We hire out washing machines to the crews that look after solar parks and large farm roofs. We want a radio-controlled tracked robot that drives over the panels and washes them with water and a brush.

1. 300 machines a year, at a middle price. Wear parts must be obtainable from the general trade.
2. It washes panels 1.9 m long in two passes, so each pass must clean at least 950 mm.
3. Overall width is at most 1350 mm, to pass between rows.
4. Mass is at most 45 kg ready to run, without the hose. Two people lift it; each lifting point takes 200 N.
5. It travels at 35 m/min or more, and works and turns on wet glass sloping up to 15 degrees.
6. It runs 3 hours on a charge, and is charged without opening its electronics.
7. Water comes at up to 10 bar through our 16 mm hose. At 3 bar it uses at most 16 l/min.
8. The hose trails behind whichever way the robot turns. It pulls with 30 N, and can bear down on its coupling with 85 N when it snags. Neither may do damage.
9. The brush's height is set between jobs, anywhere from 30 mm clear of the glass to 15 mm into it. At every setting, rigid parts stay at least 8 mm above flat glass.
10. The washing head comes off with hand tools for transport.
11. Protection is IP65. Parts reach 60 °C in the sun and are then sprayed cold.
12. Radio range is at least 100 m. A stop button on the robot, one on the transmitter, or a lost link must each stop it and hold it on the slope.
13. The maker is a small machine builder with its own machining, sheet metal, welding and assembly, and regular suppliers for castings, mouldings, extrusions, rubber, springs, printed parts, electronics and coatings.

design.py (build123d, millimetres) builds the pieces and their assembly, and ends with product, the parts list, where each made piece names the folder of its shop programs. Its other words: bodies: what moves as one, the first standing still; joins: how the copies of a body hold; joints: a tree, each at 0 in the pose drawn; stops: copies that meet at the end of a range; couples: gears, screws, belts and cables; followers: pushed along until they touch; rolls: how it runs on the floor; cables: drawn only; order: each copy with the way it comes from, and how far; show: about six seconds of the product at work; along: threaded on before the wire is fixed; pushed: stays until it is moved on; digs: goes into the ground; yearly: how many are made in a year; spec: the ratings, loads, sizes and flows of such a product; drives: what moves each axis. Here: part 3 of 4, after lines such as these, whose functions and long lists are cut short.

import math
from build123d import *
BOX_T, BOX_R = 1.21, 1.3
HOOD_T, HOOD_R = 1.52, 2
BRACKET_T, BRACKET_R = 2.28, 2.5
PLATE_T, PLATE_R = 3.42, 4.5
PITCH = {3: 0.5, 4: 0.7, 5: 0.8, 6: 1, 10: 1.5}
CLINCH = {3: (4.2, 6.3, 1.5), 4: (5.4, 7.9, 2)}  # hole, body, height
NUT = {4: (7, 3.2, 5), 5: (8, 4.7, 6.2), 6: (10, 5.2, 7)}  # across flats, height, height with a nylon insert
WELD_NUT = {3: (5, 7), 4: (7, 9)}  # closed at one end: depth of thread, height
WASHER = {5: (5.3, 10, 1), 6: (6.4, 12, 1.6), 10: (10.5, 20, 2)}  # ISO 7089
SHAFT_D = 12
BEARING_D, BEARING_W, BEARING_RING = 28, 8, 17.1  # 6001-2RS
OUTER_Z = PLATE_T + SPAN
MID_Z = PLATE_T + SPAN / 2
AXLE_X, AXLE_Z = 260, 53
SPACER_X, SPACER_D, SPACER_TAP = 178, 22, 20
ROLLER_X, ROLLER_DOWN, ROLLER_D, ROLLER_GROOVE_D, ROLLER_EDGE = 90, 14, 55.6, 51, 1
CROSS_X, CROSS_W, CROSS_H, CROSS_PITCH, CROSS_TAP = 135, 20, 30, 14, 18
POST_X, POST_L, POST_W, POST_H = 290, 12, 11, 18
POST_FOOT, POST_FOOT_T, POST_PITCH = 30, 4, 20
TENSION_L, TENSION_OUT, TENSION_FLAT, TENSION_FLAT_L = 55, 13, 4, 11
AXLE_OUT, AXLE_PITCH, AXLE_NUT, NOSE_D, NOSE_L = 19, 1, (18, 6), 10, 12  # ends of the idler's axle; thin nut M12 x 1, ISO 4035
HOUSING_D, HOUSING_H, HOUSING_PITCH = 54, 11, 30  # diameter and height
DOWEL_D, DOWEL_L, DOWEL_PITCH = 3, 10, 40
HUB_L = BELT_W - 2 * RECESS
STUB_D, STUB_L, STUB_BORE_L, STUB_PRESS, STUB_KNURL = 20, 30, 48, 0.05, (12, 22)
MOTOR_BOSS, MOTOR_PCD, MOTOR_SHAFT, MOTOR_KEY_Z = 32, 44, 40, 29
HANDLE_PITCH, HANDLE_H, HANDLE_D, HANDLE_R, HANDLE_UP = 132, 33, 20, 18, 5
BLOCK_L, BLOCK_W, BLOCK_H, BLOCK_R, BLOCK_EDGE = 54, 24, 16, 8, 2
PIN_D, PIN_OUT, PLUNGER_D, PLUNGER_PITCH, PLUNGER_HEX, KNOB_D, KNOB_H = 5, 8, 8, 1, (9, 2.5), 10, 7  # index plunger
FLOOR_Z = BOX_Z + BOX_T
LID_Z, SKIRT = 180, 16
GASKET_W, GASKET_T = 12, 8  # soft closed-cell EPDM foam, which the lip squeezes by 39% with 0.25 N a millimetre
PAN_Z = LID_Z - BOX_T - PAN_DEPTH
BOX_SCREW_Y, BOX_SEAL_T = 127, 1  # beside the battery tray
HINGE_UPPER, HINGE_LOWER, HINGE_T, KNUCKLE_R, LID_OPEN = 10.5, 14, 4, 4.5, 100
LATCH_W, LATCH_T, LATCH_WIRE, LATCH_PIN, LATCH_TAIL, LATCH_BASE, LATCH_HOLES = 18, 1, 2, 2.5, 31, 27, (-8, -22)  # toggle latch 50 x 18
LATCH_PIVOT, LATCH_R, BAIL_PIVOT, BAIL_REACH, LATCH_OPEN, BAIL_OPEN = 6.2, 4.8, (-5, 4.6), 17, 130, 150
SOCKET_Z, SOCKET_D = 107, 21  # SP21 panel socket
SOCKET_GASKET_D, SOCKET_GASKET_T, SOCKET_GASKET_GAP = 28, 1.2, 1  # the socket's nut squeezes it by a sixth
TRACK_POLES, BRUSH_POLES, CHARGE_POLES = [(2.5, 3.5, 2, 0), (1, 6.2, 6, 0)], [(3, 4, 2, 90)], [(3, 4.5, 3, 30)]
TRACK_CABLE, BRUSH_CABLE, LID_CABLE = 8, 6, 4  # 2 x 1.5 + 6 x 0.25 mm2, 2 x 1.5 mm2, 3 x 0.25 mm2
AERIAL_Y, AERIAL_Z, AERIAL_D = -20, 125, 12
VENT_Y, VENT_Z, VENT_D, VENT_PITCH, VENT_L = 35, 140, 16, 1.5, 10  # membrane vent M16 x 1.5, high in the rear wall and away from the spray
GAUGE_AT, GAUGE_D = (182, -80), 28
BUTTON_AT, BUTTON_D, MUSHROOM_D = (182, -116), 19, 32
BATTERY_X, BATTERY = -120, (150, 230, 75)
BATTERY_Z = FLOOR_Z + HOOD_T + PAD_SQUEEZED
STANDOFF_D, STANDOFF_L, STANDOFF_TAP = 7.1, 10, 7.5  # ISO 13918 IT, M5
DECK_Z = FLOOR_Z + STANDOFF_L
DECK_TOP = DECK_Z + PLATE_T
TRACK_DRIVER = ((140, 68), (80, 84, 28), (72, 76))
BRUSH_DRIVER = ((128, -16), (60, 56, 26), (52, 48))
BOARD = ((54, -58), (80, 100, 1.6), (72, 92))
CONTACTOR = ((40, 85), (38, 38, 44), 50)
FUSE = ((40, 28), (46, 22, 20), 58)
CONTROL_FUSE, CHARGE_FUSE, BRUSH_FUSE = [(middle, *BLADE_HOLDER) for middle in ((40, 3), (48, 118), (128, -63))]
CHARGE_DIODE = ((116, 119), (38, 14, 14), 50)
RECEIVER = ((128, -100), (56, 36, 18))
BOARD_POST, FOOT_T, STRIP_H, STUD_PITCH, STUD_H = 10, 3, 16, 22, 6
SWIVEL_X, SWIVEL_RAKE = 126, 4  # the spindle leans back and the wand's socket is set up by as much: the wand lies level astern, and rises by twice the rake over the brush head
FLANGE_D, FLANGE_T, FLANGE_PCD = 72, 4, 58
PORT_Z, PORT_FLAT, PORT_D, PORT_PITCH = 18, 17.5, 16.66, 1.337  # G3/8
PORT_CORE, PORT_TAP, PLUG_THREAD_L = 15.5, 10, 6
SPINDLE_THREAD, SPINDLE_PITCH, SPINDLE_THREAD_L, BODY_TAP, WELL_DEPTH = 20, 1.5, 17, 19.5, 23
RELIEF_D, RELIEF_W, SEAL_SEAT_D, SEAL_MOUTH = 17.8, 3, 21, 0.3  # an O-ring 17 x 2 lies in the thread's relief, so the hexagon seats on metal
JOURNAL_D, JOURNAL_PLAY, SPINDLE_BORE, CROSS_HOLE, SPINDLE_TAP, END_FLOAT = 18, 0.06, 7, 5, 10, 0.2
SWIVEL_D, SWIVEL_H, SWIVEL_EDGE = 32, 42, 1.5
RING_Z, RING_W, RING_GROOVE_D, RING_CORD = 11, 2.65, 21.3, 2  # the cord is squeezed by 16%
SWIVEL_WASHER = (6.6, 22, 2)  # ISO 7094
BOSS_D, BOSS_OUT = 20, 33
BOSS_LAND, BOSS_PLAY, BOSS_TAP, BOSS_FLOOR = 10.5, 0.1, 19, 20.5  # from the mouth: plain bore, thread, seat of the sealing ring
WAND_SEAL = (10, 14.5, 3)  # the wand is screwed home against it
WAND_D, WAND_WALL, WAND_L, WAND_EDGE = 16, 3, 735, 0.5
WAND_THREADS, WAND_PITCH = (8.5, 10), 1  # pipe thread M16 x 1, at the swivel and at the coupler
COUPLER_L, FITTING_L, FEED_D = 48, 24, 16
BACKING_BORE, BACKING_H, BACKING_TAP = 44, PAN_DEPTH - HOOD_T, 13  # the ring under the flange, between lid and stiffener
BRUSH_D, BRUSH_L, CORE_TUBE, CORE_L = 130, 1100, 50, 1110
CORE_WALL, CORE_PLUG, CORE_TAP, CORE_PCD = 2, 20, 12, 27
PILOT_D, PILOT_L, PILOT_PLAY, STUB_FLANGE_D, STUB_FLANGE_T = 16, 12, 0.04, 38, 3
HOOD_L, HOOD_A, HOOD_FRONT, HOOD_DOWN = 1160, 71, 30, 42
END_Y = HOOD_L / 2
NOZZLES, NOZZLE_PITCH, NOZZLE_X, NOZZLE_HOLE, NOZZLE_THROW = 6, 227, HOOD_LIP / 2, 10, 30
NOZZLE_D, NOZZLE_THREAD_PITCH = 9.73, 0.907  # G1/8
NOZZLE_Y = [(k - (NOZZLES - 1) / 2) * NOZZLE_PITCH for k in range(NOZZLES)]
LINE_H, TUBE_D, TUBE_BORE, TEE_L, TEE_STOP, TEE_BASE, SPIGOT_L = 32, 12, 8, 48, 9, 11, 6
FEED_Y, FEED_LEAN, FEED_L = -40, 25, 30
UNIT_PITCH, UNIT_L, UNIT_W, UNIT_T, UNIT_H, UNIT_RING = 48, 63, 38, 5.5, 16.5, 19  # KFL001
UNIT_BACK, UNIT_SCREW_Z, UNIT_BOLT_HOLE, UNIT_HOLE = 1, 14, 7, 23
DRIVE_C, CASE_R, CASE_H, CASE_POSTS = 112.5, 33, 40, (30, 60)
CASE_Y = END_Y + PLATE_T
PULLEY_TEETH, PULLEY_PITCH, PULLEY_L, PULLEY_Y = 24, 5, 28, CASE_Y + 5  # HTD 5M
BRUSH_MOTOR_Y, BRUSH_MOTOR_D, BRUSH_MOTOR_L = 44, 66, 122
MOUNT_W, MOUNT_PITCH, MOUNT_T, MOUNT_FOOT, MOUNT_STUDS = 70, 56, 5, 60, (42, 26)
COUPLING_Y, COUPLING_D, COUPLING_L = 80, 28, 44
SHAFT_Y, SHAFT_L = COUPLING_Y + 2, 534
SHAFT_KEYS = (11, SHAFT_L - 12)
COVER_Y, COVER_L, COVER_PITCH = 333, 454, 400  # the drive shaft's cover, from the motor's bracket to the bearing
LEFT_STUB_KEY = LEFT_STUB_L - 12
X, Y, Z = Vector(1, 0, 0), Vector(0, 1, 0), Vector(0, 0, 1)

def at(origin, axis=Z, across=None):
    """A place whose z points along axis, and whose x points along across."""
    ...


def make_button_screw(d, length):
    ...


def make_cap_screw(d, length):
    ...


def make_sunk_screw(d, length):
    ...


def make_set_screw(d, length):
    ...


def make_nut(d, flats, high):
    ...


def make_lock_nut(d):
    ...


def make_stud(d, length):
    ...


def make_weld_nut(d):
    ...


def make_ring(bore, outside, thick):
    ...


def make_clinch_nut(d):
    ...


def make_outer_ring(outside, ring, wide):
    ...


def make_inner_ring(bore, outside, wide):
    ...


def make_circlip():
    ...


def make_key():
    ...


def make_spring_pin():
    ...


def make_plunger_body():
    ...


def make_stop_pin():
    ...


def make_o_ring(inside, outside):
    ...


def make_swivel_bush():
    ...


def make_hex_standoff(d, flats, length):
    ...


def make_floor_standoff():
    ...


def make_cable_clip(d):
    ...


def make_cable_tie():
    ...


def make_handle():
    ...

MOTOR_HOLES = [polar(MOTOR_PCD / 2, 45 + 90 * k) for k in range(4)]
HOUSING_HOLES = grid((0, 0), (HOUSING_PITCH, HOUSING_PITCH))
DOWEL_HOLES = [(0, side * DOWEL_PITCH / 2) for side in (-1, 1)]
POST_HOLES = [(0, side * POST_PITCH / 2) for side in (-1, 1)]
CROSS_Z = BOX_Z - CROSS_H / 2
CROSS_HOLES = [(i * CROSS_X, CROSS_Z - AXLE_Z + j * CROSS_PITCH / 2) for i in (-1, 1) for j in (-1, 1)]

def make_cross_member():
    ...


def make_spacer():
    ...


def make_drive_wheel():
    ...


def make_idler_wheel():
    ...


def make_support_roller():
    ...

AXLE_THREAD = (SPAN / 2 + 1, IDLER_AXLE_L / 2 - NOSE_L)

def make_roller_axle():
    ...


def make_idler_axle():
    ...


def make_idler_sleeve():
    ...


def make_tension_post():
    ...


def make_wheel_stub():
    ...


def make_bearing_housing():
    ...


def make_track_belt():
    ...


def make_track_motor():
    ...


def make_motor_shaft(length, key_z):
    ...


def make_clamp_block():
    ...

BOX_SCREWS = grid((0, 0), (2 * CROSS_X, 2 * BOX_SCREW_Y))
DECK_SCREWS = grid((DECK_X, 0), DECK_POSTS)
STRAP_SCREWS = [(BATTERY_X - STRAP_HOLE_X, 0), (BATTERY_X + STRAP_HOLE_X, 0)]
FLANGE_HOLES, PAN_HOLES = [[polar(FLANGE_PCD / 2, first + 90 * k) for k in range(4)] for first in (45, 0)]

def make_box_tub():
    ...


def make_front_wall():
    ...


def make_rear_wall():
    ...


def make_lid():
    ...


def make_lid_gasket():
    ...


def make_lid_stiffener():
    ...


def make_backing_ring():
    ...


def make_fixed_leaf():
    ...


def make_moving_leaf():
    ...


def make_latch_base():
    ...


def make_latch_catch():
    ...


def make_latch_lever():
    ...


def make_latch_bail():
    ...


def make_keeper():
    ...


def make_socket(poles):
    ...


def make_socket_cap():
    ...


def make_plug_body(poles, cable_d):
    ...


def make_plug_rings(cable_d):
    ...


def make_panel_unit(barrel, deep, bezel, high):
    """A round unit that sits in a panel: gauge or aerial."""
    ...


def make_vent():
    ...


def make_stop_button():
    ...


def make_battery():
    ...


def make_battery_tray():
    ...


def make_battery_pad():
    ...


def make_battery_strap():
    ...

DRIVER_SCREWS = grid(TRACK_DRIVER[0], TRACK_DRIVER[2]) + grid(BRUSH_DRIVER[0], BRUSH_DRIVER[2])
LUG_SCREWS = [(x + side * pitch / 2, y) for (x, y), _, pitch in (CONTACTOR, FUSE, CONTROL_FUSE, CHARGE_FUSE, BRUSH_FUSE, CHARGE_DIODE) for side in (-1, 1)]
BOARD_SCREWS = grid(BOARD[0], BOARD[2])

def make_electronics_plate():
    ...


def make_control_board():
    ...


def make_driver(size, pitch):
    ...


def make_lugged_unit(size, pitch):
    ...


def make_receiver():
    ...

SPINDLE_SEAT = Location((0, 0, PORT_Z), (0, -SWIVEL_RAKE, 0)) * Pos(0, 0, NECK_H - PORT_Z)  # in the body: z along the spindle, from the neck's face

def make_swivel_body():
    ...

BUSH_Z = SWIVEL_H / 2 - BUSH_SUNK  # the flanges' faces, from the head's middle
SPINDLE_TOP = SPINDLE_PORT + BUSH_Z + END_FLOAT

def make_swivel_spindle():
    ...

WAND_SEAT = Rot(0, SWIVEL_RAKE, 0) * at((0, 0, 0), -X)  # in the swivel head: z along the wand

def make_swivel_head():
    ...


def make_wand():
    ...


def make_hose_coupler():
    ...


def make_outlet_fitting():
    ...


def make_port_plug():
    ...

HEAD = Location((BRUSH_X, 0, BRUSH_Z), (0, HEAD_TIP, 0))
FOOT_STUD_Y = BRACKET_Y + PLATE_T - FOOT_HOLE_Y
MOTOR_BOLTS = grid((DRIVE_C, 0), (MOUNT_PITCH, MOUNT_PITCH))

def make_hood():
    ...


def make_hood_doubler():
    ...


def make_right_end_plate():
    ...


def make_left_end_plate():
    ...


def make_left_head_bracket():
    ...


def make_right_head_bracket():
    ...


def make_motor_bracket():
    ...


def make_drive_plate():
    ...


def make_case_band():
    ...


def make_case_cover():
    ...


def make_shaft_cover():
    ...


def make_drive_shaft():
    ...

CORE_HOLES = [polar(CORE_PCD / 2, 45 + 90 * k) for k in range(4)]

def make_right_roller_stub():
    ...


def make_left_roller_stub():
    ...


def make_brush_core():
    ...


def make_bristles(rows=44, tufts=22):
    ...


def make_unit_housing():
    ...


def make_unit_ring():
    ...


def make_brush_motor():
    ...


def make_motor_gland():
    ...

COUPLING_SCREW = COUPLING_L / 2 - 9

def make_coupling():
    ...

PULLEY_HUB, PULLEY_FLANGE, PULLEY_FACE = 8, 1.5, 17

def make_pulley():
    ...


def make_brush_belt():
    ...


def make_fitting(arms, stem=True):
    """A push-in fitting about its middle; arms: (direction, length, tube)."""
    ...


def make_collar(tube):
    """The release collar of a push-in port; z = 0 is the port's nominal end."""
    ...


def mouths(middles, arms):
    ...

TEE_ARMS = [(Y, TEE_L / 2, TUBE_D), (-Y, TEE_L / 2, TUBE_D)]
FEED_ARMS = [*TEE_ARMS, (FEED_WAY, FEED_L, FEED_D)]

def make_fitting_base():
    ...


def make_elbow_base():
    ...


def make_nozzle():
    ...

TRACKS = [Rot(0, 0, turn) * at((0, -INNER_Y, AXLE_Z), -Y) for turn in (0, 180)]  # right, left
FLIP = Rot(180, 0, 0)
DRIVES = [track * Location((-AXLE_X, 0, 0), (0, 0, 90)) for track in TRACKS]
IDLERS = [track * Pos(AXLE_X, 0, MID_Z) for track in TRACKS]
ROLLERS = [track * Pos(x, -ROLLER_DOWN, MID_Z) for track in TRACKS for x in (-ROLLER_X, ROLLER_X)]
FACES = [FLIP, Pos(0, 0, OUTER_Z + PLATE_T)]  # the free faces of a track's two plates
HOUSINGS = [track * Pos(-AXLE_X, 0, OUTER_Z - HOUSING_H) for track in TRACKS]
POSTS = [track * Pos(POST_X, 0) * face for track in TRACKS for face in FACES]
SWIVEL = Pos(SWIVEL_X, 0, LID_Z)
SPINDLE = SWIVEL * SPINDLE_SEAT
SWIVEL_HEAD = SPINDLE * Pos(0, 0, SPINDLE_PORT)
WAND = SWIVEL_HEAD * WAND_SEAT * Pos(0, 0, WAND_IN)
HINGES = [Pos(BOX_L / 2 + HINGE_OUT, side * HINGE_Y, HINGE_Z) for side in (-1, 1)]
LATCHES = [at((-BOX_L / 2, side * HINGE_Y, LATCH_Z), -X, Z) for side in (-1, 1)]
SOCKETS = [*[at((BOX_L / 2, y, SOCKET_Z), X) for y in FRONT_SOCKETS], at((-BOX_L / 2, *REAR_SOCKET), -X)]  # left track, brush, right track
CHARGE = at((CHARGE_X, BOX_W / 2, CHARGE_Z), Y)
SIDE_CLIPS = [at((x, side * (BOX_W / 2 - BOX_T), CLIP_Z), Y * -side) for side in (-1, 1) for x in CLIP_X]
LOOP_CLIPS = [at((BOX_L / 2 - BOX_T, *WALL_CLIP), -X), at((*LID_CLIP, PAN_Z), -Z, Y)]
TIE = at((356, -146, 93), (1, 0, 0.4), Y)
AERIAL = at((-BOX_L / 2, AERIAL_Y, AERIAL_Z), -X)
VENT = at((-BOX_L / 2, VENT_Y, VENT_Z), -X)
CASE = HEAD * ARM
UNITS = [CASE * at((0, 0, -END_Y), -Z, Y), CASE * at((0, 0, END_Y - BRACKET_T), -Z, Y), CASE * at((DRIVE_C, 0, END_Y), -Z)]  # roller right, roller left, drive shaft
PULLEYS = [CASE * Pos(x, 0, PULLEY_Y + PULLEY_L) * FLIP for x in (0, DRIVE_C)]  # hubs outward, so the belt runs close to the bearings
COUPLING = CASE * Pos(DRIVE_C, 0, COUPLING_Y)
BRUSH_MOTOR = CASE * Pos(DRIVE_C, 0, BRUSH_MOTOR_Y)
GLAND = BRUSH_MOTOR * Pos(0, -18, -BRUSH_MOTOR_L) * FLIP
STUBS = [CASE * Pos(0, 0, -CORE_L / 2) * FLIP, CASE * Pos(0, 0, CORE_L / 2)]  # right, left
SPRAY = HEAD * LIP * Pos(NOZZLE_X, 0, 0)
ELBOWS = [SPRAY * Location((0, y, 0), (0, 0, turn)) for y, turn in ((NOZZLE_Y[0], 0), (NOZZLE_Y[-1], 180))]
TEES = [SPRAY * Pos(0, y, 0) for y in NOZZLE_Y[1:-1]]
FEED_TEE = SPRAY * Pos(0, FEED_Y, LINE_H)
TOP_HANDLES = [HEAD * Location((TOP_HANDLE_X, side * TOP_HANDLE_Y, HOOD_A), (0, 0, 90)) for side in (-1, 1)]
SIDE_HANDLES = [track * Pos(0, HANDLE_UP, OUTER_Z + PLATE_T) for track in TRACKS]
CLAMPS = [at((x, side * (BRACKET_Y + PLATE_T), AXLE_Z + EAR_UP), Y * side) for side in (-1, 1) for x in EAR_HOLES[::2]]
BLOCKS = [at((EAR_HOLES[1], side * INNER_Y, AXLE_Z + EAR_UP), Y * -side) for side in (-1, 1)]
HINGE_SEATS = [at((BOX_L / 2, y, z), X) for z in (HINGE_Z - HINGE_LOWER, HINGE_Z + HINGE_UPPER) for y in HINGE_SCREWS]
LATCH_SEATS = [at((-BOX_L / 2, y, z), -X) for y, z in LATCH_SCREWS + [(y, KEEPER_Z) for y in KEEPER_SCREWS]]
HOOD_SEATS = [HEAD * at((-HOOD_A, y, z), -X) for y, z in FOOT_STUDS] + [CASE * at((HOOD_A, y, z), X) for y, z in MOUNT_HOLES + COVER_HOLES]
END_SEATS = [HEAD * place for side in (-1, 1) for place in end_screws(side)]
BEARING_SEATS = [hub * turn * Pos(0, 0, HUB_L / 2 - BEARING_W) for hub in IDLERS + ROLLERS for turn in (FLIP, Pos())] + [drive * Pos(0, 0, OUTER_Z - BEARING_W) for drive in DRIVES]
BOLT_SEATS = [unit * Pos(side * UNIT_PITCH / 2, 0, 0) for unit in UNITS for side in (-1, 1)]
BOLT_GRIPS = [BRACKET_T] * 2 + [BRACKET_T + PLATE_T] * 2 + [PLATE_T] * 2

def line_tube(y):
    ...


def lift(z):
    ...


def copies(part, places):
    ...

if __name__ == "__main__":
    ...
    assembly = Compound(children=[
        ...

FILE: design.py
        *copies(make_cross_member(), [Pos(x, 0, CROSS_Z) for x in (-CROSS_X, CROSS_X)]),  # Cross member
        *copies(make_button_screw(6, 16), [t * Pos(x, y, PLATE_T) for t in TRACKS for x, y in CROSS_HOLES]),  # Frame screw
        *copies(make_spacer(), [t * Pos(x, 0, PLATE_T) for t in TRACKS for x in (-SPACER_X, SPACER_X)]),  # Spacer
        *copies(make_ring(*WASHER[10]), [t * Pos(x, 0) * f for t in TRACKS for f in FACES for x in (-SPACER_X, SPACER_X)]),  # Spacer washer
        *copies(make_button_screw(10, 20), [t * Pos(x, 0) * f * lift(WASHER[10][2]) for t in TRACKS for f in FACES for x in (-SPACER_X, SPACER_X)]),  # Spacer screw
        *copies(make_track_motor(), DRIVES),  # Track motor
        *copies(make_motor_shaft(MOTOR_SHAFT, MOTOR_KEY_Z), DRIVES),  # Track motor shaft
        *copies(make_button_screw(5, 12), [d * Pos(x, y, PLATE_T) for d in DRIVES for x, y in MOTOR_HOLES]),  # Motor screw
        *copies(make_key(), [*[d * lift(MOTOR_KEY_Z) for d in DRIVES], COUPLING * lift(-COUPLING_SCREW), *[CASE * Pos(DRIVE_C, 0, SHAFT_Y + z) for z in SHAFT_KEYS], CASE * lift(CORE_L / 2 + LEFT_STUB_KEY)]),  # Key
        *copies(make_drive_wheel(), [d * lift(MID_Z) for d in DRIVES]),  # Drive wheel
        *copies(make_wheel_stub(), [d * lift(MID_Z + HUB_L / 2 - STUB_L) for d in DRIVES]),  # Wheel stub
        *copies(make_bearing_housing(), HOUSINGS),  # Bearing housing
        *copies(make_spring_pin(), [h * Pos(x, y, HOUSING_H + PLATE_T - DOWEL_L) for h in HOUSINGS for x, y in DOWEL_HOLES]),  # Housing pin
        *copies(make_button_screw(5, 12), [d * Pos(x, y, OUTER_Z + PLATE_T) for d in DRIVES for x, y in HOUSING_HOLES]),  # Housing screw
        *copies(make_idler_wheel(), IDLERS),  # Idler wheel
        *copies(make_idler_axle(), IDLERS),  # Idler axle
        *copies(make_idler_sleeve(), [seat * lift(BEARING_W) for seat in BEARING_SEATS[:4]]),  # Idler sleeve
        *copies(make_nut(SHAFT_D, *AXLE_NUT), [t * Pos(AXLE_X, 0) * f for t in TRACKS for f in FACES]),  # Axle nut
        *copies(make_support_roller(), ROLLERS),  # Support roller
        *copies(make_roller_axle(), ROLLERS),  # Roller axle
        *copies(make_button_screw(6, 16), [t * Pos(x, -ROLLER_DOWN) * f for t in TRACKS for f in FACES for x in (-ROLLER_X, ROLLER_X)]),  # Axle screw
        *copies(make_outer_ring(BEARING_D, BEARING_RING, BEARING_W), BEARING_SEATS),  # Bearing outer ring
        *copies(make_inner_ring(SHAFT_D, BEARING_RING, BEARING_W), BEARING_SEATS),  # Bearing inner ring
        *copies(make_circlip(), [seat * lift(BEARING_W) for seat in BEARING_SEATS[4:]]),  # Circlip
        *copies(make_tension_post(), POSTS),  # Tension post
        *copies(make_button_screw(4, 8), [post * Pos(x, y, POST_FOOT_T) for post in POSTS for x, y in POST_HOLES]),  # Post screw
        *copies(make_cap_screw(5, TENSION_L), [post * at((POST_L / 2, 0, TENSION_OUT), X) for post in POSTS]),  # Tension screw
        *copies(make_nut(5, *NUT[5][:2]), [t * f * at((AXLE_X - TENSION_FLAT, 0, TENSION_OUT), -X) for t in TRACKS for f in FACES]),  # Tension nut
        *copies(make_track_belt(), [t * lift(MID_Z) for t in TRACKS]),  # Track belt
        *copies(make_handle(), [*SIDE_HANDLES, *TOP_HANDLES]),  # Handle
        *copies(make_button_screw(6, 16), [h * Pos(side * HANDLE_PITCH / 2, 0, -PLATE_T) * FLIP for h in SIDE_HANDLES for side in (-1, 1)]),  # Handle screw
        *copies(make_button_screw(6, 14), [h * Pos(side * HANDLE_PITCH / 2, 0, -HOOD_T) * FLIP for h in TOP_HANDLES for side in (-1, 1)]),  # Top handle screw
        make_box_tub(),  # Box tub-1
        make_front_wall(),  # Front wall-1
        Rot(0, 0, 180) * make_rear_wall(),  # Rear wall-1
        *copies(make_ring(6.7, 11, BOX_SEAL_T), [Pos(x, y, FLOOR_Z) for x, y in BOX_SCREWS]),  # Box seal
        *copies(make_button_screw(6, 16), [Pos(x, y, FLOOR_Z + BOX_SEAL_T) for x, y in BOX_SCREWS]),  # Box screw
        *copies(make_floor_standoff(), [Pos(x, y, FLOOR_Z) for x, y in DECK_SCREWS + STRAP_SCREWS]),  # Floor standoff
        *copies(make_cable_clip(TRACK_CABLE), SIDE_CLIPS[2:]),  # Cable clip
        *copies(make_cable_clip(LID_CABLE), SIDE_CLIPS[:2] + LOOP_CLIPS),  # Wire clip
        Pos(BATTERY_X, 0, FLOOR_Z) * make_battery_tray(),  # Battery tray-1

        Pos(BATTERY_X, 0, FLOOR_Z + HOOD_T) * make_battery_pad(),  # Battery pad-1
        Pos(BATTERY_X, 0, BATTERY_Z) * make_battery(),  # Battery-1
        Pos(BATTERY_X, 0, DECK_Z) * make_battery_strap(),  # Battery strap-1
        lift(DECK_Z) * make_electronics_plate(),  # Electronics plate-1
        *copies(make_button_screw(5, 10), [Pos(x, y, DECK_TOP) for x, y in DECK_SCREWS]),  # Deck screw
        *copies(make_button_screw(5, 8), [Pos(x, y, DECK_Z + HOOD_T) for x, y in STRAP_SCREWS]),  # Strap screw
        Pos(*TRACK_DRIVER[0], DECK_TOP) * make_driver(*TRACK_DRIVER[1:]),  # Track driver-1
        Pos(*BRUSH_DRIVER[0], DECK_TOP) * make_driver(*BRUSH_DRIVER[1:]),  # Brush driver-1
        Pos(*CONTACTOR[0], DECK_TOP) * make_lugged_unit(*CONTACTOR[1:]),  # Contactor-1
        Pos(*FUSE[0], DECK_TOP) * make_lugged_unit(*FUSE[1:]),  # Main fuse-1
        Pos(*CONTROL_FUSE[0], DECK_TOP) * make_lugged_unit(*CONTROL_FUSE[1:]),  # Control fuse-1
        Pos(*CHARGE_FUSE[0], DECK_TOP) * make_lugged_unit(*CHARGE_FUSE[1:]),  # Charge fuse-1
        Pos(*CHARGE_DIODE[0], DECK_TOP) * make_lugged_unit(*CHARGE_DIODE[1:]),  # Charge diode-1
        Pos(*BRUSH_FUSE[0], DECK_TOP) * make_lugged_unit(*BRUSH_FUSE[1:]),  # Brush fuse-1
        Pos(*RECEIVER[0], DECK_TOP) * make_receiver(),  # Receiver-1
        *copies(make_ring(3, CLINCH[3][0], BOARD_POST), [Pos(x, y, DECK_Z) for x, y in BOARD_SCREWS]),  # Board standoff
        Pos(*BOARD[0], DECK_Z + BOARD_POST) * make_control_board(),  # Control board-1
        *copies(make_cap_screw(3, 6), [Pos(x, y, DECK_TOP + FOOT_T) for x, y in DRIVER_SCREWS + LUG_SCREWS] + [Pos(x, y, DECK_Z + BOARD_POST + BOARD[1][2]) for x, y in BOARD_SCREWS]),  # Unit screw
        *copies(make_socket(TRACK_POLES), SOCKETS[::2]),  # Socket
        SOCKETS[1] * make_socket(BRUSH_POLES),  # Brush socket-1
        CHARGE * make_socket(CHARGE_POLES),  # Charge socket-1
        CHARGE * make_socket_cap(),  # Charge cap-1
        *copies(make_ring(SOCKET_D, SOCKET_GASKET_D, SOCKET_GASKET_T), [*SOCKETS, CHARGE]),  # Socket gasket
        *copies(make_nut(SOCKET_D, 26, 4), [s * lift(-BOX_T) * FLIP for s in [*SOCKETS, CHARGE]]),  # Socket nut
        *copies(make_plug_body(TRACK_POLES, TRACK_CABLE), SOCKETS[::2]),  # Plug body
        *copies(make_plug_rings(TRACK_CABLE), SOCKETS[::2]),  # Plug rings
        SOCKETS[1] * make_plug_body(BRUSH_POLES, BRUSH_CABLE),  # Brush plug body-1
        SOCKETS[1] * make_plug_rings(BRUSH_CABLE),  # Brush plug rings-1
        TIE * make_cable_tie(),  # Cable tie-1
        AERIAL * make_panel_unit(AERIAL_D, 10, 30, 7),  # Aerial-1
        AERIAL * lift(-BOX_T) * FLIP * make_nut(AERIAL_D, 16, 3),  # Aerial nut-1
        VENT * make_vent(),  # Vent-1
        VENT * lift(-BOX_T) * FLIP * make_nut(VENT_D, 20, 4),  # Vent nut-1
        make_lid(),  # Lid-1
        lift(LID_Z - BOX_T - GASKET_T) * make_lid_gasket(),  # Lid gasket-1
        *copies(make_fixed_leaf(), HINGES),  # Hinge fixed leaf
        *copies(make_moving_leaf(), HINGES),  # Hinge moving leaf
        *copies(make_sunk_screw(4, 10), [s * lift(HINGE_T) for s in HINGE_SEATS[:4]]),  # Hinge screw
        *copies(make_weld_nut(4), [s * lift(-BOX_T) * FLIP for s in HINGE_SEATS[:4]]),  # Hinge nut
        *copies(make_sunk_screw(4, 8), [s * lift(HINGE_T) for s in HINGE_SEATS[4:]]),  # Lid screw
        *copies(make_clinch_nut(4), [s * lift(-BOX_T) * FLIP for s in HINGE_SEATS[4:]]),  # Lid nut
        *copies(make_latch_base(), LATCHES),  # Latch base
        *copies(make_latch_lever(), LATCHES),  # Latch lever
        *copies(make_latch_bail(), LATCHES),  # Latch bail
        *copies(make_latch_catch(), LATCHES),  # Latch catch
        *copies(make_keeper(), [latch * Pos(BAIL_REACH, 0) for latch in LATCHES]),  # Keeper
        *copies(make_button_screw(3, 5), [s * lift(LATCH_T) for s in LATCH_SEATS]),  # Latch screw
        *copies(make_weld_nut(3), [s * lift(-BOX_T) * FLIP for s in LATCH_SEATS[:4]]),  # Latch nut
        *copies(make_clinch_nut(3), [s * lift(-BOX_T) * FLIP for s in LATCH_SEATS[4:]]),  # Keeper nut
        Pos(*GAUGE_AT, LID_Z) * make_panel_unit(GAUGE_D, 22, 35, 4),  # Battery gauge-1
        Pos(*GAUGE_AT, LID_Z - BOX_T) * FLIP * make_nut(GAUGE_D, 32, 4),  # Gauge nut-1
        Pos(*BUTTON_AT, LID_Z + 1) * make_stop_button(),  # Stop button-1
        Pos(*BUTTON_AT, LID_Z) * make_ring(BUTTON_D, MUSHROOM_D + 2, 1),  # Button plate-1
        Pos(*BUTTON_AT, LID_Z - BOX_T) * FLIP * make_nut(BUTTON_D, 22, 3),  # Button nut-1
        lift(PAN_Z) * make_lid_stiffener(),  # Lid stiffener-1
        SWIVEL * lift(-BOX_T - BACKING_H) * make_backing_ring(),  # Backing ring-1
        *copies(make_button_screw(5, 12), [Pos(SWIVEL_X + x, y, PAN_Z) * FLIP for x, y in PAN_HOLES]),  # Stiffener screw
        SWIVEL * make_swivel_body(),  # Swivel body-1
        *copies(make_cap_screw(5, 16), [SWIVEL * Pos(x, y, FLANGE_T) for x, y in FLANGE_HOLES]),  # Flange screw
        SPINDLE * lift(-RELIEF_W / 2) * make_o_ring(RELIEF_D, SEAL_SEAT_D),  # Spindle seal-1
        SPINDLE * make_swivel_spindle(),  # Swivel spindle-1
        SWIVEL_HEAD * make_swivel_head(),  # Swivel head-1
        *copies(make_swivel_bush(), [SWIVEL_HEAD * turn * lift(BUSH_Z) for turn in (FLIP, Pos())]),  # Swivel bush
        *copies(make_o_ring(JOURNAL_D, RING_GROOVE_D), [SWIVEL_HEAD * lift(side * (SWIVEL_H / 2 - RING_Z - RING_W / 2)) for side in (-1, 1)]),  # O-ring
        SPINDLE * lift(SPINDLE_TOP) * make_ring(*SWIVEL_WASHER),  # Swivel washer-1
        SPINDLE * lift(SPINDLE_TOP + SWIVEL_WASHER[2]) * make_button_screw(6, 10),  # Swivel screw-1
        SWIVEL * at((PORT_FLAT, 0, PORT_Z), X) * make_outlet_fitting(),  # Outlet fitting-1
        SWIVEL * at((PORT_FLAT + FITTING_L, 0, PORT_Z), X) * make_collar(FEED_D),  # Outlet collar-1
        SWIVEL * at((-PORT_FLAT, 0, PORT_Z), -X) * make_port_plug(),  # Port plug-1
        WAND * FLIP * make_ring(*WAND_SEAL),  # Wand seal-1
        WAND * make_wand(),  # Wand-1
        WAND * lift(WAND_L) * make_hose_coupler(),  # Hose coupler-1
        *copies(make_clamp_block(), BLOCKS),  # Clamp block
        *copies(make_plunger_body(), [b * lift(BLOCK_H) for b in BLOCKS]),  # Plunger body
        *copies(make_stop_pin(), [b * lift(BLOCK_H) for b in BLOCKS]),  # Stop pin
        *copies(make_ring(*WASHER[6]), CLAMPS),  # Clamp washer
        *copies(make_cap_screw(6, 20), [c * lift(WASHER[6][2]) for c in CLAMPS]),  # Clamp screw
        HEAD * make_hood(),  # Hood-1
        *copies(make_hood_doubler(), [HEAD * Pos(0, side * FOOT_STUD_Y, 0) for side in (-1, 1)]),  # Hood doubler
        HEAD * make_right_end_plate(),  # Right end plate-1
        HEAD * make_left_end_plate(),  # Left end plate-1
        *copies(make_button_screw(4, 10), END_SEATS),  # End screw
        *copies(make_lock_nut(4), [s * lift(-HOOD_T - BRACKET_T) * FLIP for s in END_SEATS]),  # End nut
        HEAD * make_right_head_bracket(),  # Right head bracket-1
        HEAD * make_left_head_bracket(),  # Left head bracket-1
        *copies(make_stud(5, 15), [s * lift(-HOOD_T - BRACKET_T) for s in HOOD_SEATS[:4]]),  # Foot stud
        *copies(make_stud(5, 12), [s * lift(-HOOD_T) for s in HOOD_SEATS[4:]]),  # Hood stud
        *copies(make_ring(*WASHER[5]), [s * lift(PLATE_T) for s in HOOD_SEATS[:4]]),  # Foot washer
        *copies(make_lock_nut(5), [s * lift(t) for s, t in zip(HOOD_SEATS, [PLATE_T + WASHER[5][2]] * 4 + [BRACKET_T] * 4 + [HOOD_T] * 4)]),  # Hood nut
        CASE * make_motor_bracket(),  # Motor bracket-1
        BRUSH_MOTOR * make_brush_motor(),  # Brush motor-1
        BRUSH_MOTOR * make_motor_shaft(COUPLING_Y - 2 - BRUSH_MOTOR_Y, COUPLING_Y - COUPLING_SCREW - BRUSH_MOTOR_Y),  # Brush motor shaft-1
        GLAND * make_motor_gland(),  # Brush motor gland-1
        *copies(make_cap_screw(5, 16), [CASE * Pos(x, y, BRUSH_MOTOR_Y - MOUNT_T) * FLIP for x, y in MOTOR_BOLTS]),  # Mount screw
        *copies(make_lock_nut(5), [CASE * Pos(x, y, BRUSH_MOTOR_Y + BRACKET_T) for x, y in MOTOR_BOLTS]),  # Mount nut
        COUPLING * make_coupling(),  # Coupling-1
        CASE * Pos(DRIVE_C, 0, SHAFT_Y) * make_drive_shaft(),  # Drive shaft-1
        CASE * at((HOOD_A, 0, COVER_Y), X) * make_shaft_cover(),  # Shaft cover-1
        *copies(make_pulley(), PULLEYS),  # Pulley
        *copies(make_set_screw(5, 6), [hub * at((0, SHAFT_D / 2 + 6, z), Y) for hub, z in [(COUPLING, -COUPLING_SCREW), (COUPLING, COUPLING_SCREW), *[(p, PULLEY_HUB / 2) for p in PULLEYS]]]),  # Hub screw
        CASE * Pos(DRIVE_C / 2, 0, PULLEY_Y + PULLEY_FLANGE + PULLEY_FACE / 2) * make_brush_belt(),  # Brush belt-1
        CASE * lift(END_Y) * make_drive_plate(),  # Drive plate-1
        CASE * lift(CASE_Y) * make_case_band(),  # Case band-1
        CASE * lift(CASE_Y + CASE_H) * make_case_cover(),  # Case cover-1
        *copies(make_hex_standoff(4, 7, CASE_H), [CASE * Pos(x, 0, CASE_Y) for x in CASE_POSTS]),  # Case post
        *copies(make_button_screw(4, 12), [CASE * Pos(x, 0, END_Y - BRACKET_T) * FLIP for x in CASE_POSTS] + [CASE * Pos(x, 0, CASE_Y + CASE_H + BOX_T) for x in CASE_POSTS]),  # Case screw
        *copies(make_unit_housing(), UNITS),  # Flange unit
        *copies(make_unit_ring(), UNITS),  # Flange unit ring
        *copies(make_set_screw(4, 4), [u * at((0, -SHAFT_D / 2 - 4, UNIT_SCREW_Z), -Y) for u in UNITS]),  # Ring screw
        *copies(make_button_screw(6, 20), [s * lift(-grip) * FLIP for s, grip in zip(BOLT_SEATS, BOLT_GRIPS)]),  # Bearing bolt
        *copies(make_lock_nut(6), [s * lift(UNIT_T) for s in BOLT_SEATS]),  # Bearing nut
        CASE * make_brush_core(),  # Brush core-1
        CASE * make_bristles(),  # Bristles-1
        STUBS[0] * make_right_roller_stub(),  # Right roller stub-1
        STUBS[1] * make_left_roller_stub(),  # Left roller stub-1
        *copies(make_button_screw(4, 12), [stub * Pos(x, y, STUB_FLANGE_T) for stub in STUBS for x, y in CORE_HOLES]),  # Stub screw
        *copies(make_fitting(TEE_ARMS), [t * lift(LINE_H) for t in TEES]),  # Tee
        *copies(make_collar(TUBE_D), mouths([t * lift(LINE_H) for t in TEES], TEE_ARMS)),  # Tee collar
        *copies(make_fitting_base(), TEES),  # Tee base
        *copies(make_fitting(TEE_ARMS[:1]), [e * lift(LINE_H) for e in ELBOWS]),  # Elbow
        *copies(make_collar(TUBE_D), mouths([e * lift(LINE_H) for e in ELBOWS], TEE_ARMS[:1])),  # Elbow collar
        *copies(make_elbow_base(), ELBOWS),  # Elbow base
        FEED_TEE * make_fitting(FEED_ARMS, stem=False),  # Feed tee-1
        *copies(make_collar(TUBE_D), mouths([FEED_TEE], TEE_ARMS)),  # Feed tee collar
        *copies(make_collar(FEED_D), mouths([FEED_TEE], FEED_ARMS[2:])),  # Feed branch collar
        *copies(make_nozzle(), [SPRAY * Pos(0, y, -HOOD_T) * FLIP for y in NOZZLE_Y]),  # Nozzle
        *copies(make_ring(TUBE_BORE, TUBE_D, NOZZLE_PITCH - 2 * TEE_STOP), [line_tube(NOZZLE_Y[k]) for k in (0, 1, 3, 4)]),  # Spray tube
        line_tube(NOZZLE_Y[2]) * make_ring(TUBE_BORE, TUBE_D, FEED_Y - NOZZLE_Y[2] - 2 * TEE_STOP),  # Right feed tube-1
        line_tube(FEED_Y) * make_ring(TUBE_BORE, TUBE_D, NOZZLE_Y[3] - FEED_Y - 2 * TEE_STOP),  # Left feed tube-1
    ])


# ---------------------------------------------------------------- product
def n(name, *numbers):
    return [f"{name}-{k}" for k in numbers or (1,)]


def run(name, first, last):
    return n(name, *range(first, last + 1))


def point(place, *local):
    return [round(v, 2) for v in (place * Pos(*local)).position]


def way(place, local=Z):
    return [round(v, 4) for v in (place * Pos(local)).position - place.position]


def thread(male, d, start, end, pitch=None):
    return {"male": male, "d": d, "pitch": pitch or PITCH[d], "from": list(start), "to": list(end)}


def made(name, material, finish, *threads):
    return {name: {"folder": name.lower().replace(" ", "_"), "material": material, "finish": finish, **({"threads": list(threads)} if threads else {})}}


def unit(name, material, finish, grams, *threads, **more):
    return {"bought": name, "material": material, "finish": finish, "grams": grams, **({"threads": list(threads)} if threads else {}), **more}


def standard(name, material="stainless steel A2"):
    return {"bought": name, "material": material, "finish": "stainless steel"}


def put(names, coming=None, travel=40):
    return {"put": names, **({"from": list(coming), "travel": travel} if coming is not None else {})}


def group(name, steps, coming, travel):
    return [{"group": name, "steps": steps}, put(["@" + name], coming, travel)]


def hinge(name, on, place, **more):
    return {"name": name, "type": "hinge", "on": on, "moves": name, "at": point(place, 0, 0, 0), "axis": [0, 1, 0], **more}


S304, S303, S420, A6061, A5052 = "stainless steel 304", "stainless steel 303", "stainless steel 420", "aluminium 6061-T6", "aluminium 5052-H32"
STEEL, BRIGHT, HOOD_STEEL, BLACK, BLUE = "stainless steel", "polished stainless steel", "brushed stainless steel", "black plastic", "#2f66d8 plastic"
TRACK_MOTOR = "planetary gear motor 56 mm, 20:1, 24 V 150 W, 140 rpm, 8 N m, IP65, with Hall encoder and a spring brake that holds 10 N m"
BRUSH_GEAR_MOTOR = "planetary gear motor 66 mm, 6:1, 24 V 200 W, 500 rpm, 3 N m, IP65, square flange"
TRACK = "polyurethane timing belt HTD 1328-8M, 90 wide, endless, with guide rib and rough-top rubber tread"
BRUSH = "nylon roller brush 130 x 1100 on a 50 x 2 aluminium tube, end plugs bored 16 with four M4"
WHEEL_BEARING = "ball bearing 6001-2RS, 12 x 28 x 8, stainless, sealed"
KFL = "flange bearing unit KFL001, shaft 12, bolts 48 apart, sealed stainless insert"
SP_SOCKET, SP_PLUG = "waterproof panel socket SP21, {}, 60 V, IP68", "waterproof cable plug SP21, {}, 60 V, IP68, with cable clamp"
TRACK_INSERT, BRUSH_INSERT, CHARGE_INSERT = "8 poles, 2 x 25 A and 6 x 5 A", "2 poles, 30 A", "3 poles, 30 A, with tethered screw cap"
PLUNGER = "compact index plunger M8 x 1, pin 5, travel 8, with rest position, stainless"
LID_HINGE, LID_LATCH = "cabinet hinge 44 x 40 with 100 degree stop, black zinc", "toggle latch 50 x 18, wire bail, sprung safety catch, stainless, 300 N"
GAUGE, BUTTON = "round battery gauge 8 to 60 V, IP65, with panel gasket", "emergency stop button 19 mm, red mushroom 32, latching, released by a twist, 5 A, IP67, with panel gasket and yellow plate"
PUCK = "puck aerial 2.4 GHz, M12 stud, IP67, with panel gasket"
TEE, ELBOW, FEED = "push-in tee 12 mm, female G1/8, 10 bar at 60 °C", "push-in elbow 12 mm, female G1/8, 10 bar at 60 °C", "push-in reducing tee 12-16-12, 10 bar at 60 °C"
OUTLET = "push-in fitting G3/8 with seal, 16 mm tube, straight, 10 bar at 60 °C"
TUBE = "soft polyamide tube PA12 12 x 8, black, 10 bar at 60 °C, cut to length"  # the feed tube, drawn with the cables, is the same in 16 x 12
NOZZLE_PORT = thread(False, NOZZLE_D, (0, 0, 0), (0, 0, TEE_BASE - 2), NOZZLE_THREAD_PITCH)

PIECES = {
    **made("Inner plate", S304, STEEL), **made("Outer plate", S304, STEEL), **made("Cross member", A6061, "aluminium"), **made("Spacer", A6061, "aluminium"),
    **made("Drive wheel", A6061, "anodised aluminium"), **made("Idler wheel", A6061, "anodised aluminium"), **made("Wheel stub", S303, STEEL), **made("Bearing housing", A6061, "aluminium"),
    **made("Idler axle", S303, STEEL, *[thread(True, SHAFT_D, *[(0, 0, side * z) for z in AXLE_THREAD], AXLE_PITCH) for side in (-1, 1)]),
    **made("Idler sleeve", S303, STEEL), **made("Support roller", "acetal (POM)", BLACK), **made("Roller axle", S303, STEEL), **made("Tension post", A6061, "aluminium"),
    **made("Clamp block", A6061, "#d81e34 anodised aluminium"),
    **made("Box tub", S304, BRIGHT), **made("Front wall", S304, BRIGHT), **made("Rear wall", S304, BRIGHT), **made("Lid", S304, BRIGHT),
    **made("Lid gasket", "foam", "black foam"), **made("Lid stiffener", A5052, "aluminium"), **made("Backing ring", A6061, "aluminium"),
    **made("Battery tray", A5052, "aluminium"), **made("Battery pad", "foam", "black foam"), **made("Battery strap", A5052, "aluminium"),
    **made("Electronics plate", A5052, "aluminium"), **made("Control board", "FR4", "green"),
    **made("Swivel body", A6061, "anodised aluminium", thread(False, SPINDLE_THREAD, *[point(SPINDLE_SEAT, 0, 0, -z) for z in (RELIEF_W, BODY_TAP)], SPINDLE_PITCH)),
    **made("Swivel spindle", S303, STEEL, thread(True, SPINDLE_THREAD, (0, 0, -RELIEF_W), (0, 0, -SPINDLE_THREAD_L), SPINDLE_PITCH)),
    **made("Swivel head", "brass C360", "nickel", thread(False, WAND_D, *[point(WAND_SEAT, 0, 0, BOSS_OUT - z) for z in (BOSS_LAND, BOSS_TAP)], WAND_PITCH)),
    **made("Wand", A6061, "anodised aluminium", thread(True, WAND_D, (0, 0, 0), (0, 0, WAND_THREADS[0]), WAND_PITCH), thread(True, WAND_D, (0, 0, WAND_L - WAND_THREADS[1]), (0, 0, WAND_L), WAND_PITCH)),
    **made("Hood", S304, HOOD_STEEL), **made("Hood doubler", S304, STEEL), **made("Right end plate", S304, HOOD_STEEL), **made("Left end plate", S304, HOOD_STEEL),
    **made("Right head bracket", S304, STEEL), **made("Left head bracket", S304, STEEL), **made("Motor bracket", S304, "black paint"),
    **made("Drive plate", S304, HOOD_STEEL), **made("Case band", S304, HOOD_STEEL), **made("Case cover", S304, HOOD_STEEL),
    **made("Drive shaft", S303, STEEL), **made("Shaft cover", A5052, "anodised aluminium"), **made("Right roller stub", S303, STEEL), **made("Left roller stub", S303, STEEL),
    **{name: standard(size) for size, names in {
        "ISO7380 M3x5": ["Latch screw"], "ISO7380 M4x8": ["Post screw"], "ISO7380 M4x10": ["End screw"], "ISO7380 M4x12": ["Case screw", "Stub screw"], "ISO7380 M5x8": ["Strap screw"], "ISO7380 M5x10": ["Deck screw"],
        "ISO7380 M5x12": ["Motor screw", "Housing screw", "Stiffener screw"], "ISO7380 M6x10": ["Swivel screw"], "ISO7380 M6x14": ["Top handle screw"],
        "ISO7380 M6x16": ["Frame screw", "Axle screw", "Box screw", "Handle screw"], "ISO7380 M6x20": ["Bearing bolt"], "ISO7380 M10x20": ["Spacer screw"],
        "ISO4762 M3x6": ["Unit screw"], "ISO4762 M5x16": ["Mount screw", "Flange screw"], "ISO4762 M6x20": ["Clamp screw"],
        "ISO4026 M4x4": ["Ring screw"], "ISO4026 M5x6": ["Hub screw"],
        "ISO4032 M5": ["Tension nut"], "ISO4035 M12x1": ["Axle nut"], "ISO10511 M4": ["End nut"], "ISO7040 M5": ["Hood nut", "Mount nut"], "ISO7040 M6": ["Bearing nut"],
        "ISO7089 M5": ["Foot washer"], "ISO7089 M6": ["Clamp washer"], "ISO7089 M10": ["Spacer washer"], "STANDOFF M3x10": ["Board standoff"]}.items() for name in names},
    **{name: {**standard(size), "finish": "blackened steel"} for name, size in (("Lid screw", "ISO10642 M4x8"), ("Hinge screw", "ISO10642 M4x10"))},
    # What is clinched into stainless sheet is of a hardened grade
    "Keeper nut": standard("CLINCH M3", S420), "Lid nut": standard("CLINCH M4", S420), "Hood stud": standard("STUD M5x12", S420), "Foot stud": standard("STUD M5x15", S420),
    **{name: unit(f"closed-end weld nut M{d}, {CLINCH[d][1]} x {WELD_NUT[d][1]}, stainless", S304, STEEL, grams, thread(False, d, (0, 0, -1), (0, 0, WELD_NUT[d][0])))
       for name, d, grams in (("Latch nut", 3, 1.5), ("Hinge nut", 4, 2.9))},
    "Tension screw": unit("socket head cap screw M5 x 55, threaded to the head, stainless", S304, STEEL, 9, thread(True, 5, (0, 0, 0), (0, 0, -TENSION_L))),
    "Housing pin": unit("slotted spring pin ISO 8752 3 x 10, heavy duty, stainless", "stainless spring steel 301", STEEL, 0.35),
    "Plunger body": unit(PLUNGER, S303, STEEL, 4.5, thread(True, PLUNGER_D, (0, 0, 0), (0, 0, 0.5 - BLOCK_H), PLUNGER_PITCH)), "Stop pin": unit(PLUNGER, S420, STEEL, 7.5),
    "Box seal": unit("bonded seal M6, 6.7 x 11 x 1, nitrile", "stainless steel and rubber NBR", STEEL, 0.35),
    **{name: unit(f"self-adhesive cable clip 19 x 19 for {d} mm cable, nylon", "PA6", BLACK, 1) for name, d in (("Cable clip", TRACK_CABLE), ("Wire clip", LID_CABLE))},
    "Cable tie": unit("cable tie 3.6 x 100, nylon, weatherproof", "PA6", BLACK, 0.2, flexible=True),
    "Wand seal": unit("flat sealing ring 10 x 14.5 x 3, polyamide", "PA6", "white plastic", 0.3),
    "Bearing outer ring": unit(WHEEL_BEARING, S420, STEEL, 15), "Bearing inner ring": unit(WHEEL_BEARING, S420, STEEL, 7),
    "Swivel bush": unit("flanged plain bush 18 x 20 x 9, flange 26, fibre-filled plastic, dry running, 80 MPa static", "PA6-GF30", "dark grey plastic", 1.1),
    **{name: {"bought": size, "material": "rubber EPDM", "finish": "black rubber"} for name, size in (("O-ring", "ORING 18x2"), ("Spindle seal", "ORING 17x2"))},
    "Key": unit("parallel key DIN6885 A 4 x 4 x 16, stainless", S304, STEEL, 2),
    "Circlip": unit("shaft circlip DIN 471 12 x 1, groove 11.5 x 1.1", "stainless spring steel 301", STEEL, 0.5, flexible=True),
    "Swivel washer": unit("extra-large washer ISO7094 M6, 22 x 2, stainless", S304, STEEL, 5.5),
    "Floor standoff": unit("weld stud with inner thread M5 x 10, ISO 13918 IT, stainless", S304, STEEL, 2.2, thread(False, 5, (0, 0, STANDOFF_L), (0, 0, STANDOFF_L - STANDOFF_TAP))),
    "Case post": unit("hexagon standoff M4 x 40, female-female, 7 across flats, stainless", S303, STEEL, 9, thread(False, 4, (0, 0, 0), (0, 0, CASE_H))),
    "Handle": unit("bow handle 132, black polyamide, brass inserts M6 x 14", "PA6-GF30", BLACK, 70, *[thread(False, 6, (x, 0, 0), (x, 0, 14)) for x in (-HANDLE_PITCH / 2, HANDLE_PITCH / 2)]),
    "Track motor": unit(TRACK_MOTOR, "steel", "black paint", 2100, *[thread(False, 5, (x, y, 0), (x, y, -10)) for x, y in MOTOR_HOLES]),
    "Track motor shaft": unit(TRACK_MOTOR, "steel C45", "steel", 45),
    "Track belt": unit(TRACK, "rubber on TPU", "black rubber", 1140, flexible=True, inside="white plastic"),
    "Battery": unit("lithium-ion battery pack 8S, 29.6 V (33.6 V full), 20 Ah, with protection board, thermistor, XT90 socket and XT60 charge socket", "lithium-ion cells in PVC", "#2a62b8 plastic", 3600),
    "Track driver": unit("two-channel DC motor driver 10 to 40 V, 2 x 15 A, current limited, with enable and encoder inputs", "aluminium", "black anodised aluminium", 190),
    "Brush driver": unit("DC motor driver 10 to 40 V, 20 A, current limited, with enable input and current-sense output 0.1 V/A", "aluminium", "black anodised aluminium", 100),
    "Contactor": unit("DC contactor 60 A 48 V, coil 24 to 36 V 2 W with suppressor", "PBT-GF30 V0", BLACK, 110),
    "Main fuse": unit("MIDI fuse 40 A 58 V in a covered holder", "PA6 V0", BLACK, 40),
    **{name: unit(f"blade fuse {amps} A 58 V in a covered holder", "PA6 V0", BLACK, 12) for name, amps in (("Control fuse", 2), ("Charge fuse", 7.5), ("Brush fuse", 15))},
    "Charge diode": unit("ideal diode module 60 V 15 A, two terminals, potted", "PBT-GF30 V0", BLACK, 18),
    "Receiver": unit("radio receiver 2.4 GHz, 6 channels, 5 V 0.5 W, with a 5 A stop relay that opens on the transmitter's stop button and on loss of link", "ABS", BLACK, 35),
    **{name: unit(SP_SOCKET.format(insert), "PA6", BLACK, 14, thread(True, SOCKET_D, (0, 0, 0), (0, 0, -16), 1), thread(True, 20, (0, 0, 6), (0, 0, 16), 1.5))
       for name, insert in (("Socket", TRACK_INSERT), ("Brush socket", BRUSH_INSERT), ("Charge socket", CHARGE_INSERT))},
    "Charge cap": unit(SP_SOCKET.format(CHARGE_INSERT), "PA6", BLACK, 3, thread(False, 20, (0, 0, 8), (0, 0, 16), 1.5)),
    "Socket gasket": unit("flat panel gasket for SP21, 21 x 28 x 1.2", "silicone", "#7a2a26 rubber", 0.4),
    "Socket nut": unit("panel nut M21 x 1", "PA6", BLACK, 2, thread(False, SOCKET_D, (0, 0, 0), (0, 0, 4), 1)),
    **{name: unit(SP_PLUG.format(insert), "PA6", BLACK, 20) for name, insert in (("Plug body", TRACK_INSERT), ("Brush plug body", BRUSH_INSERT))},
    **{name: unit(SP_PLUG.format(insert), "PA6", BLUE, 9, thread(False, 20, (0, 0, 9), (0, 0, 16), 1.5)) for name, insert in (("Plug rings", TRACK_INSERT), ("Brush plug rings", BRUSH_INSERT))},
    "Aerial": unit(PUCK, "ASA", BLACK, 18, thread(True, AERIAL_D, (0, 0, 0), (0, 0, -10), 1)),
    "Aerial nut": unit("panel nut M12 x 1", "brass", "nickel", 3, thread(False, AERIAL_D, (0, 0, 0), (0, 0, 3), 1)),
    "Vent": unit("screw-in membrane vent M16 x 1.5 for battery boxes, ePTFE, IP67, 2 l/min at 10 mbar, relief opens at 50 mbar, with panel gasket", "PA6 V0", BLACK, 6,
                 thread(True, VENT_D, (0, 0, 0), (0, 0, -VENT_L), VENT_PITCH)),
    "Vent nut": unit("panel nut M16 x 1.5", "PA6", BLACK, 1, thread(False, VENT_D, (0, 0, 0), (0, 0, 4), VENT_PITCH)),
    "Hinge fixed leaf": unit(LID_HINGE, "zinc", "black paint", 35), "Hinge moving leaf": unit(LID_HINGE, "zinc", "black paint", 22),
    "Latch base": unit(LID_LATCH, S304, STEEL, 3.6), "Latch lever": unit(LID_LATCH, S304, STEEL, 4.9), "Latch bail": unit(LID_LATCH, S304, STEEL, 1.8), "Latch catch": unit(LID_LATCH, S304, STEEL, 1),
    "Keeper": unit("catch plate for toggle latch 50, 18 wide, stainless, 400 N", S304, STEEL, 2),
    "Battery gauge": unit(GAUGE, "PC", "gloss black plastic", 18, thread(True, GAUGE_D, (0, 0, 0), (0, 0, -22), 1.5)),
    "Gauge nut": unit("panel nut M28 x 1.5", "PA6", BLACK, 2, thread(False, GAUGE_D, (0, 0, 0), (0, 0, 4), 1.5)),

    "Stop button": unit(BUTTON, "PA6", "#d81e34 plastic", 28, thread(True, BUTTON_D, (0, 0, 0), (0, 0, -14), 1)), "Button plate": unit(BUTTON, "PA6", "#f2c418 plastic", 1),
    "Button nut": unit("panel nut M19 x 1", "brass", "nickel", 3, thread(False, BUTTON_D, (0, 0, 0), (0, 0, 3), 1)),
    "Outlet fitting": unit(OUTLET, "brass", "nickel", 45, thread(True, PORT_D, (0, 0, 0), (0, 0, -7), PORT_PITCH)), "Outlet collar": unit(OUTLET, "acetal (POM)", BLACK, 1),
    "Port plug": unit("blanking plug G3/8 with O-ring, 6 of thread, stainless, hexagon socket 8", S304, STEEL, 18, thread(True, PORT_D, (0, 0, 0), (0, 0, -PLUG_THREAD_L), PORT_PITCH)),
    "Hose coupler": unit("brass quick coupling for 16 mm hose, female M16 x 1 with seal, 10 bar at 60 °C", "brass", "brass", 95, thread(False, WAND_D, (0, 0, -8), (0, 0, 0), WAND_PITCH)),
    "Brush motor": unit(BRUSH_GEAR_MOTOR, "steel", "black paint", 1850), "Brush motor shaft": unit(BRUSH_GEAR_MOTOR, "steel C45", "steel", 40), "Brush motor gland": unit(BRUSH_GEAR_MOTOR, "brass", "nickel", 9),
    "Coupling": unit("jaw coupling 28 x 44, bores 12 with keyways, 7 N m", "aluminium", "aluminium", 62, *[thread(False, 5, (0, SHAFT_D / 2, z), (0, COUPLING_D / 2, z)) for z in (-COUPLING_SCREW, COUPLING_SCREW)]),
    "Pulley": unit("timing pulley HTD 5M, 24 teeth, 15 mm belt, bore 12, keyway", "aluminium 6061", "aluminium", 59, thread(False, 5, (0, SHAFT_D / 2, PULLEY_HUB / 2), (0, 13.5, PULLEY_HUB / 2))),
    "Brush belt": unit("timing belt round-tooth 5 mm, 15 wide, endless, 345 long, 69 teeth", "rubber", "black rubber", 18, flexible=True),
    "Flange unit": unit(KFL, "zinc", "zinc", 55), "Flange unit ring": unit(KFL, S420, "steel", 20, thread(False, 4, (0, -SHAFT_D / 2, UNIT_SCREW_Z), (0, -UNIT_RING / 2, UNIT_SCREW_Z))),
    "Brush core": unit(BRUSH, "aluminium 6063", "black anodised aluminium", 1060, *[thread(False, 4, (x, y, side * CORE_L / 2), (x, y, side * (CORE_L / 2 - CORE_TAP))) for side in (-1, 1) for x, y in CORE_HOLES]),
    "Bristles": unit(BRUSH, "nylon bristles", "black nylon", 1250, flexible=True),
    "Tee": unit(TEE, "PBT", BLACK, 20), "Tee collar": unit(TEE, "acetal (POM)", "dark grey plastic", 1), "Tee base": unit(TEE, "brass", "nickel", 12, NOZZLE_PORT),
    "Elbow": unit(ELBOW, "PBT", BLACK, 14), "Elbow collar": unit(ELBOW, "acetal (POM)", BLUE, 1), "Elbow base": unit(ELBOW, "brass", "brass", 14, NOZZLE_PORT),
    "Feed tee": unit(FEED, "PBT", BLACK, 26), "Feed tee collar": unit(FEED, "acetal (POM)", BLUE, 1), "Feed branch collar": unit(FEED, "acetal (POM)", BLUE, 1),
    "Nozzle": unit("deflector nozzle G1/8, 1.5 mm, 110 degree fan thrown 30 degrees off its axis, 2.3 l/min at 3 bar, with thread seal", S303, STEEL, 9, thread(True, NOZZLE_D, (0, 0, 0), (0, 0, -8), NOZZLE_THREAD_PITCH)),
    "Spray tube": unit(TUBE, "nylon PA12", BLACK, 13), "Right feed tube": unit(TUBE, "nylon PA12", BLACK, 3), "Left feed tube": unit(TUBE, "nylon PA12", BLACK, 8),
}

SIDES = ("right", "left")
TOP, UNDER, FORE, AFT, LEFT, RIGHT = (0, 0, 1), (0, 0, -1), (1, 0, 0), (-1, 0, 0), (0, 1, 0), (0, -1, 0)
HOOD_UP, HOOD_UNDER, HOOD_BACK, HOOD_AHEAD = way(HEAD), way(HEAD, -Z), way(HEAD, -X), way(HEAD, X)
RADIAL, INWARD, TANGENT = way(CASE, X), way(CASE, -X), way(CASE, Y)
SPINDLE_UP, SPINDLE_DOWN = way(SPINDLE), way(SPINDLE, -Z)
ROLLER_NAMES = ["right rear roller", "right front roller", "left front roller", "left rear roller"]


def bearing(k):
    return n("Bearing outer ring", k) + n("Bearing inner ring", k)


def fitting(kind, k=1):
    return {"Tee": n("Tee", k) + n("Tee collar", 2 * k - 1, 2 * k) + n("Tee base", k), "Elbow": n("Elbow", k) + n("Elbow collar", k) + n("Elbow base", k)}[kind]


LINE = [fitting("Elbow"), n("Spray tube", 1), fitting("Tee", 1), n("Spray tube", 2), fitting("Tee", 2), n("Right feed tube"), n("Feed tee") + n("Feed tee collar", 1, 2) + n("Feed branch collar"),
        n("Left feed tube"), fitting("Tee", 3), n("Spray tube", 3), fitting("Tee", 4), n("Spray tube", 4), fitting("Elbow", 2)]

BODIES = {
    "frame": n("Inner plate"),
    **{f"{side} track": [*n("Track motor shaft", k), *n("Key", k), *n("Drive wheel", k), *n("Wheel stub", k), *n("Bearing inner ring", 12 + k), *n("Circlip", 8 + k)] for k, side in enumerate(SIDES, 1)},
    **{f"{side} idler": n("Idler wheel", k) + n("Bearing outer ring", 2 * k - 1, 2 * k) for k, side in enumerate(SIDES, 1)},
    **{name: n("Support roller", k) + n("Bearing outer ring", 2 * k + 3, 2 * k + 4) for k, name in enumerate(ROLLER_NAMES, 1)},
    "head": [*[name + "-1" for name in ("Hood", "Right end plate", "Left end plate", "Right head bracket", "Left head bracket", "Motor bracket", "Brush motor", "Brush motor gland", "Brush belt", "Drive plate", "Case band", "Case cover", "Shaft cover")],
             *run("End screw", 1, 8), *run("End nut", 1, 8), *n("Hood doubler", 1, 2), *run("Foot stud", 1, 4), *run("Foot washer", 1, 4), *run("Hood stud", 1, 8), *run("Hood nut", 1, 12), *run("Mount screw", 1, 4), *run("Mount nut", 1, 4), *n("Case post", 1, 2), *run("Case screw", 1, 4),
             *n("Handle", 3, 4), *run("Top handle screw", 1, 4), *run("Flange unit", 1, 3), *run("Bearing bolt", 1, 6), *run("Bearing nut", 1, 6), *run("Nozzle", 1, NOZZLES), *sum(LINE, [])],
    "brush drive": [*n("Brush motor shaft"), *n("Coupling"), *n("Drive shaft"), *n("Key", 3, 4, 5), *n("Hub screw", 1, 2, 4), *n("Pulley", 2), *n("Flange unit ring", 3), *n("Ring screw", 3)],
    "brush": [*n("Brush core"), *n("Bristles"), *n("Right roller stub"), *n("Left roller stub"), *run("Stub screw", 1, 8), *n("Key", 6), *n("Hub screw", 3), *n("Pulley", 1), *n("Flange unit ring", 1, 2), *n("Ring screw", 1, 2)],
    "lid": [*[name + "-1" for name in ("Lid", "Lid gasket", "Lid stiffener", "Backing ring", "Battery gauge", "Gauge nut", "Stop button", "Button plate", "Button nut", "Swivel body", "Spindle seal", "Swivel spindle",
                                       "Swivel washer", "Swivel screw", "Outlet fitting", "Outlet collar", "Port plug")],
            *n("Hinge moving leaf", 1, 2), *run("Lid screw", 1, 4), *run("Lid nut", 1, 4), *n("Keeper", 1, 2), *run("Latch screw", 5, 8), *run("Keeper nut", 1, 4),
            *run("Flange screw", 1, 4), *run("Stiffener screw", 1, 4), *n("Wire clip", 4)],
    "wand": [*n("Swivel head"), *n("Swivel bush", 1, 2), *n("O-ring", 1, 2), *n("Wand seal"), *n("Wand"), *n("Hose coupler")],
    **{f"{side} {part}": n("Latch " + part, k) for k, side in enumerate(SIDES, 1) for part in ("lever", "bail", "catch")},
    **{f"{side} stop pin": n("Stop pin", k) for k, side in enumerate(SIDES, 1)},
}
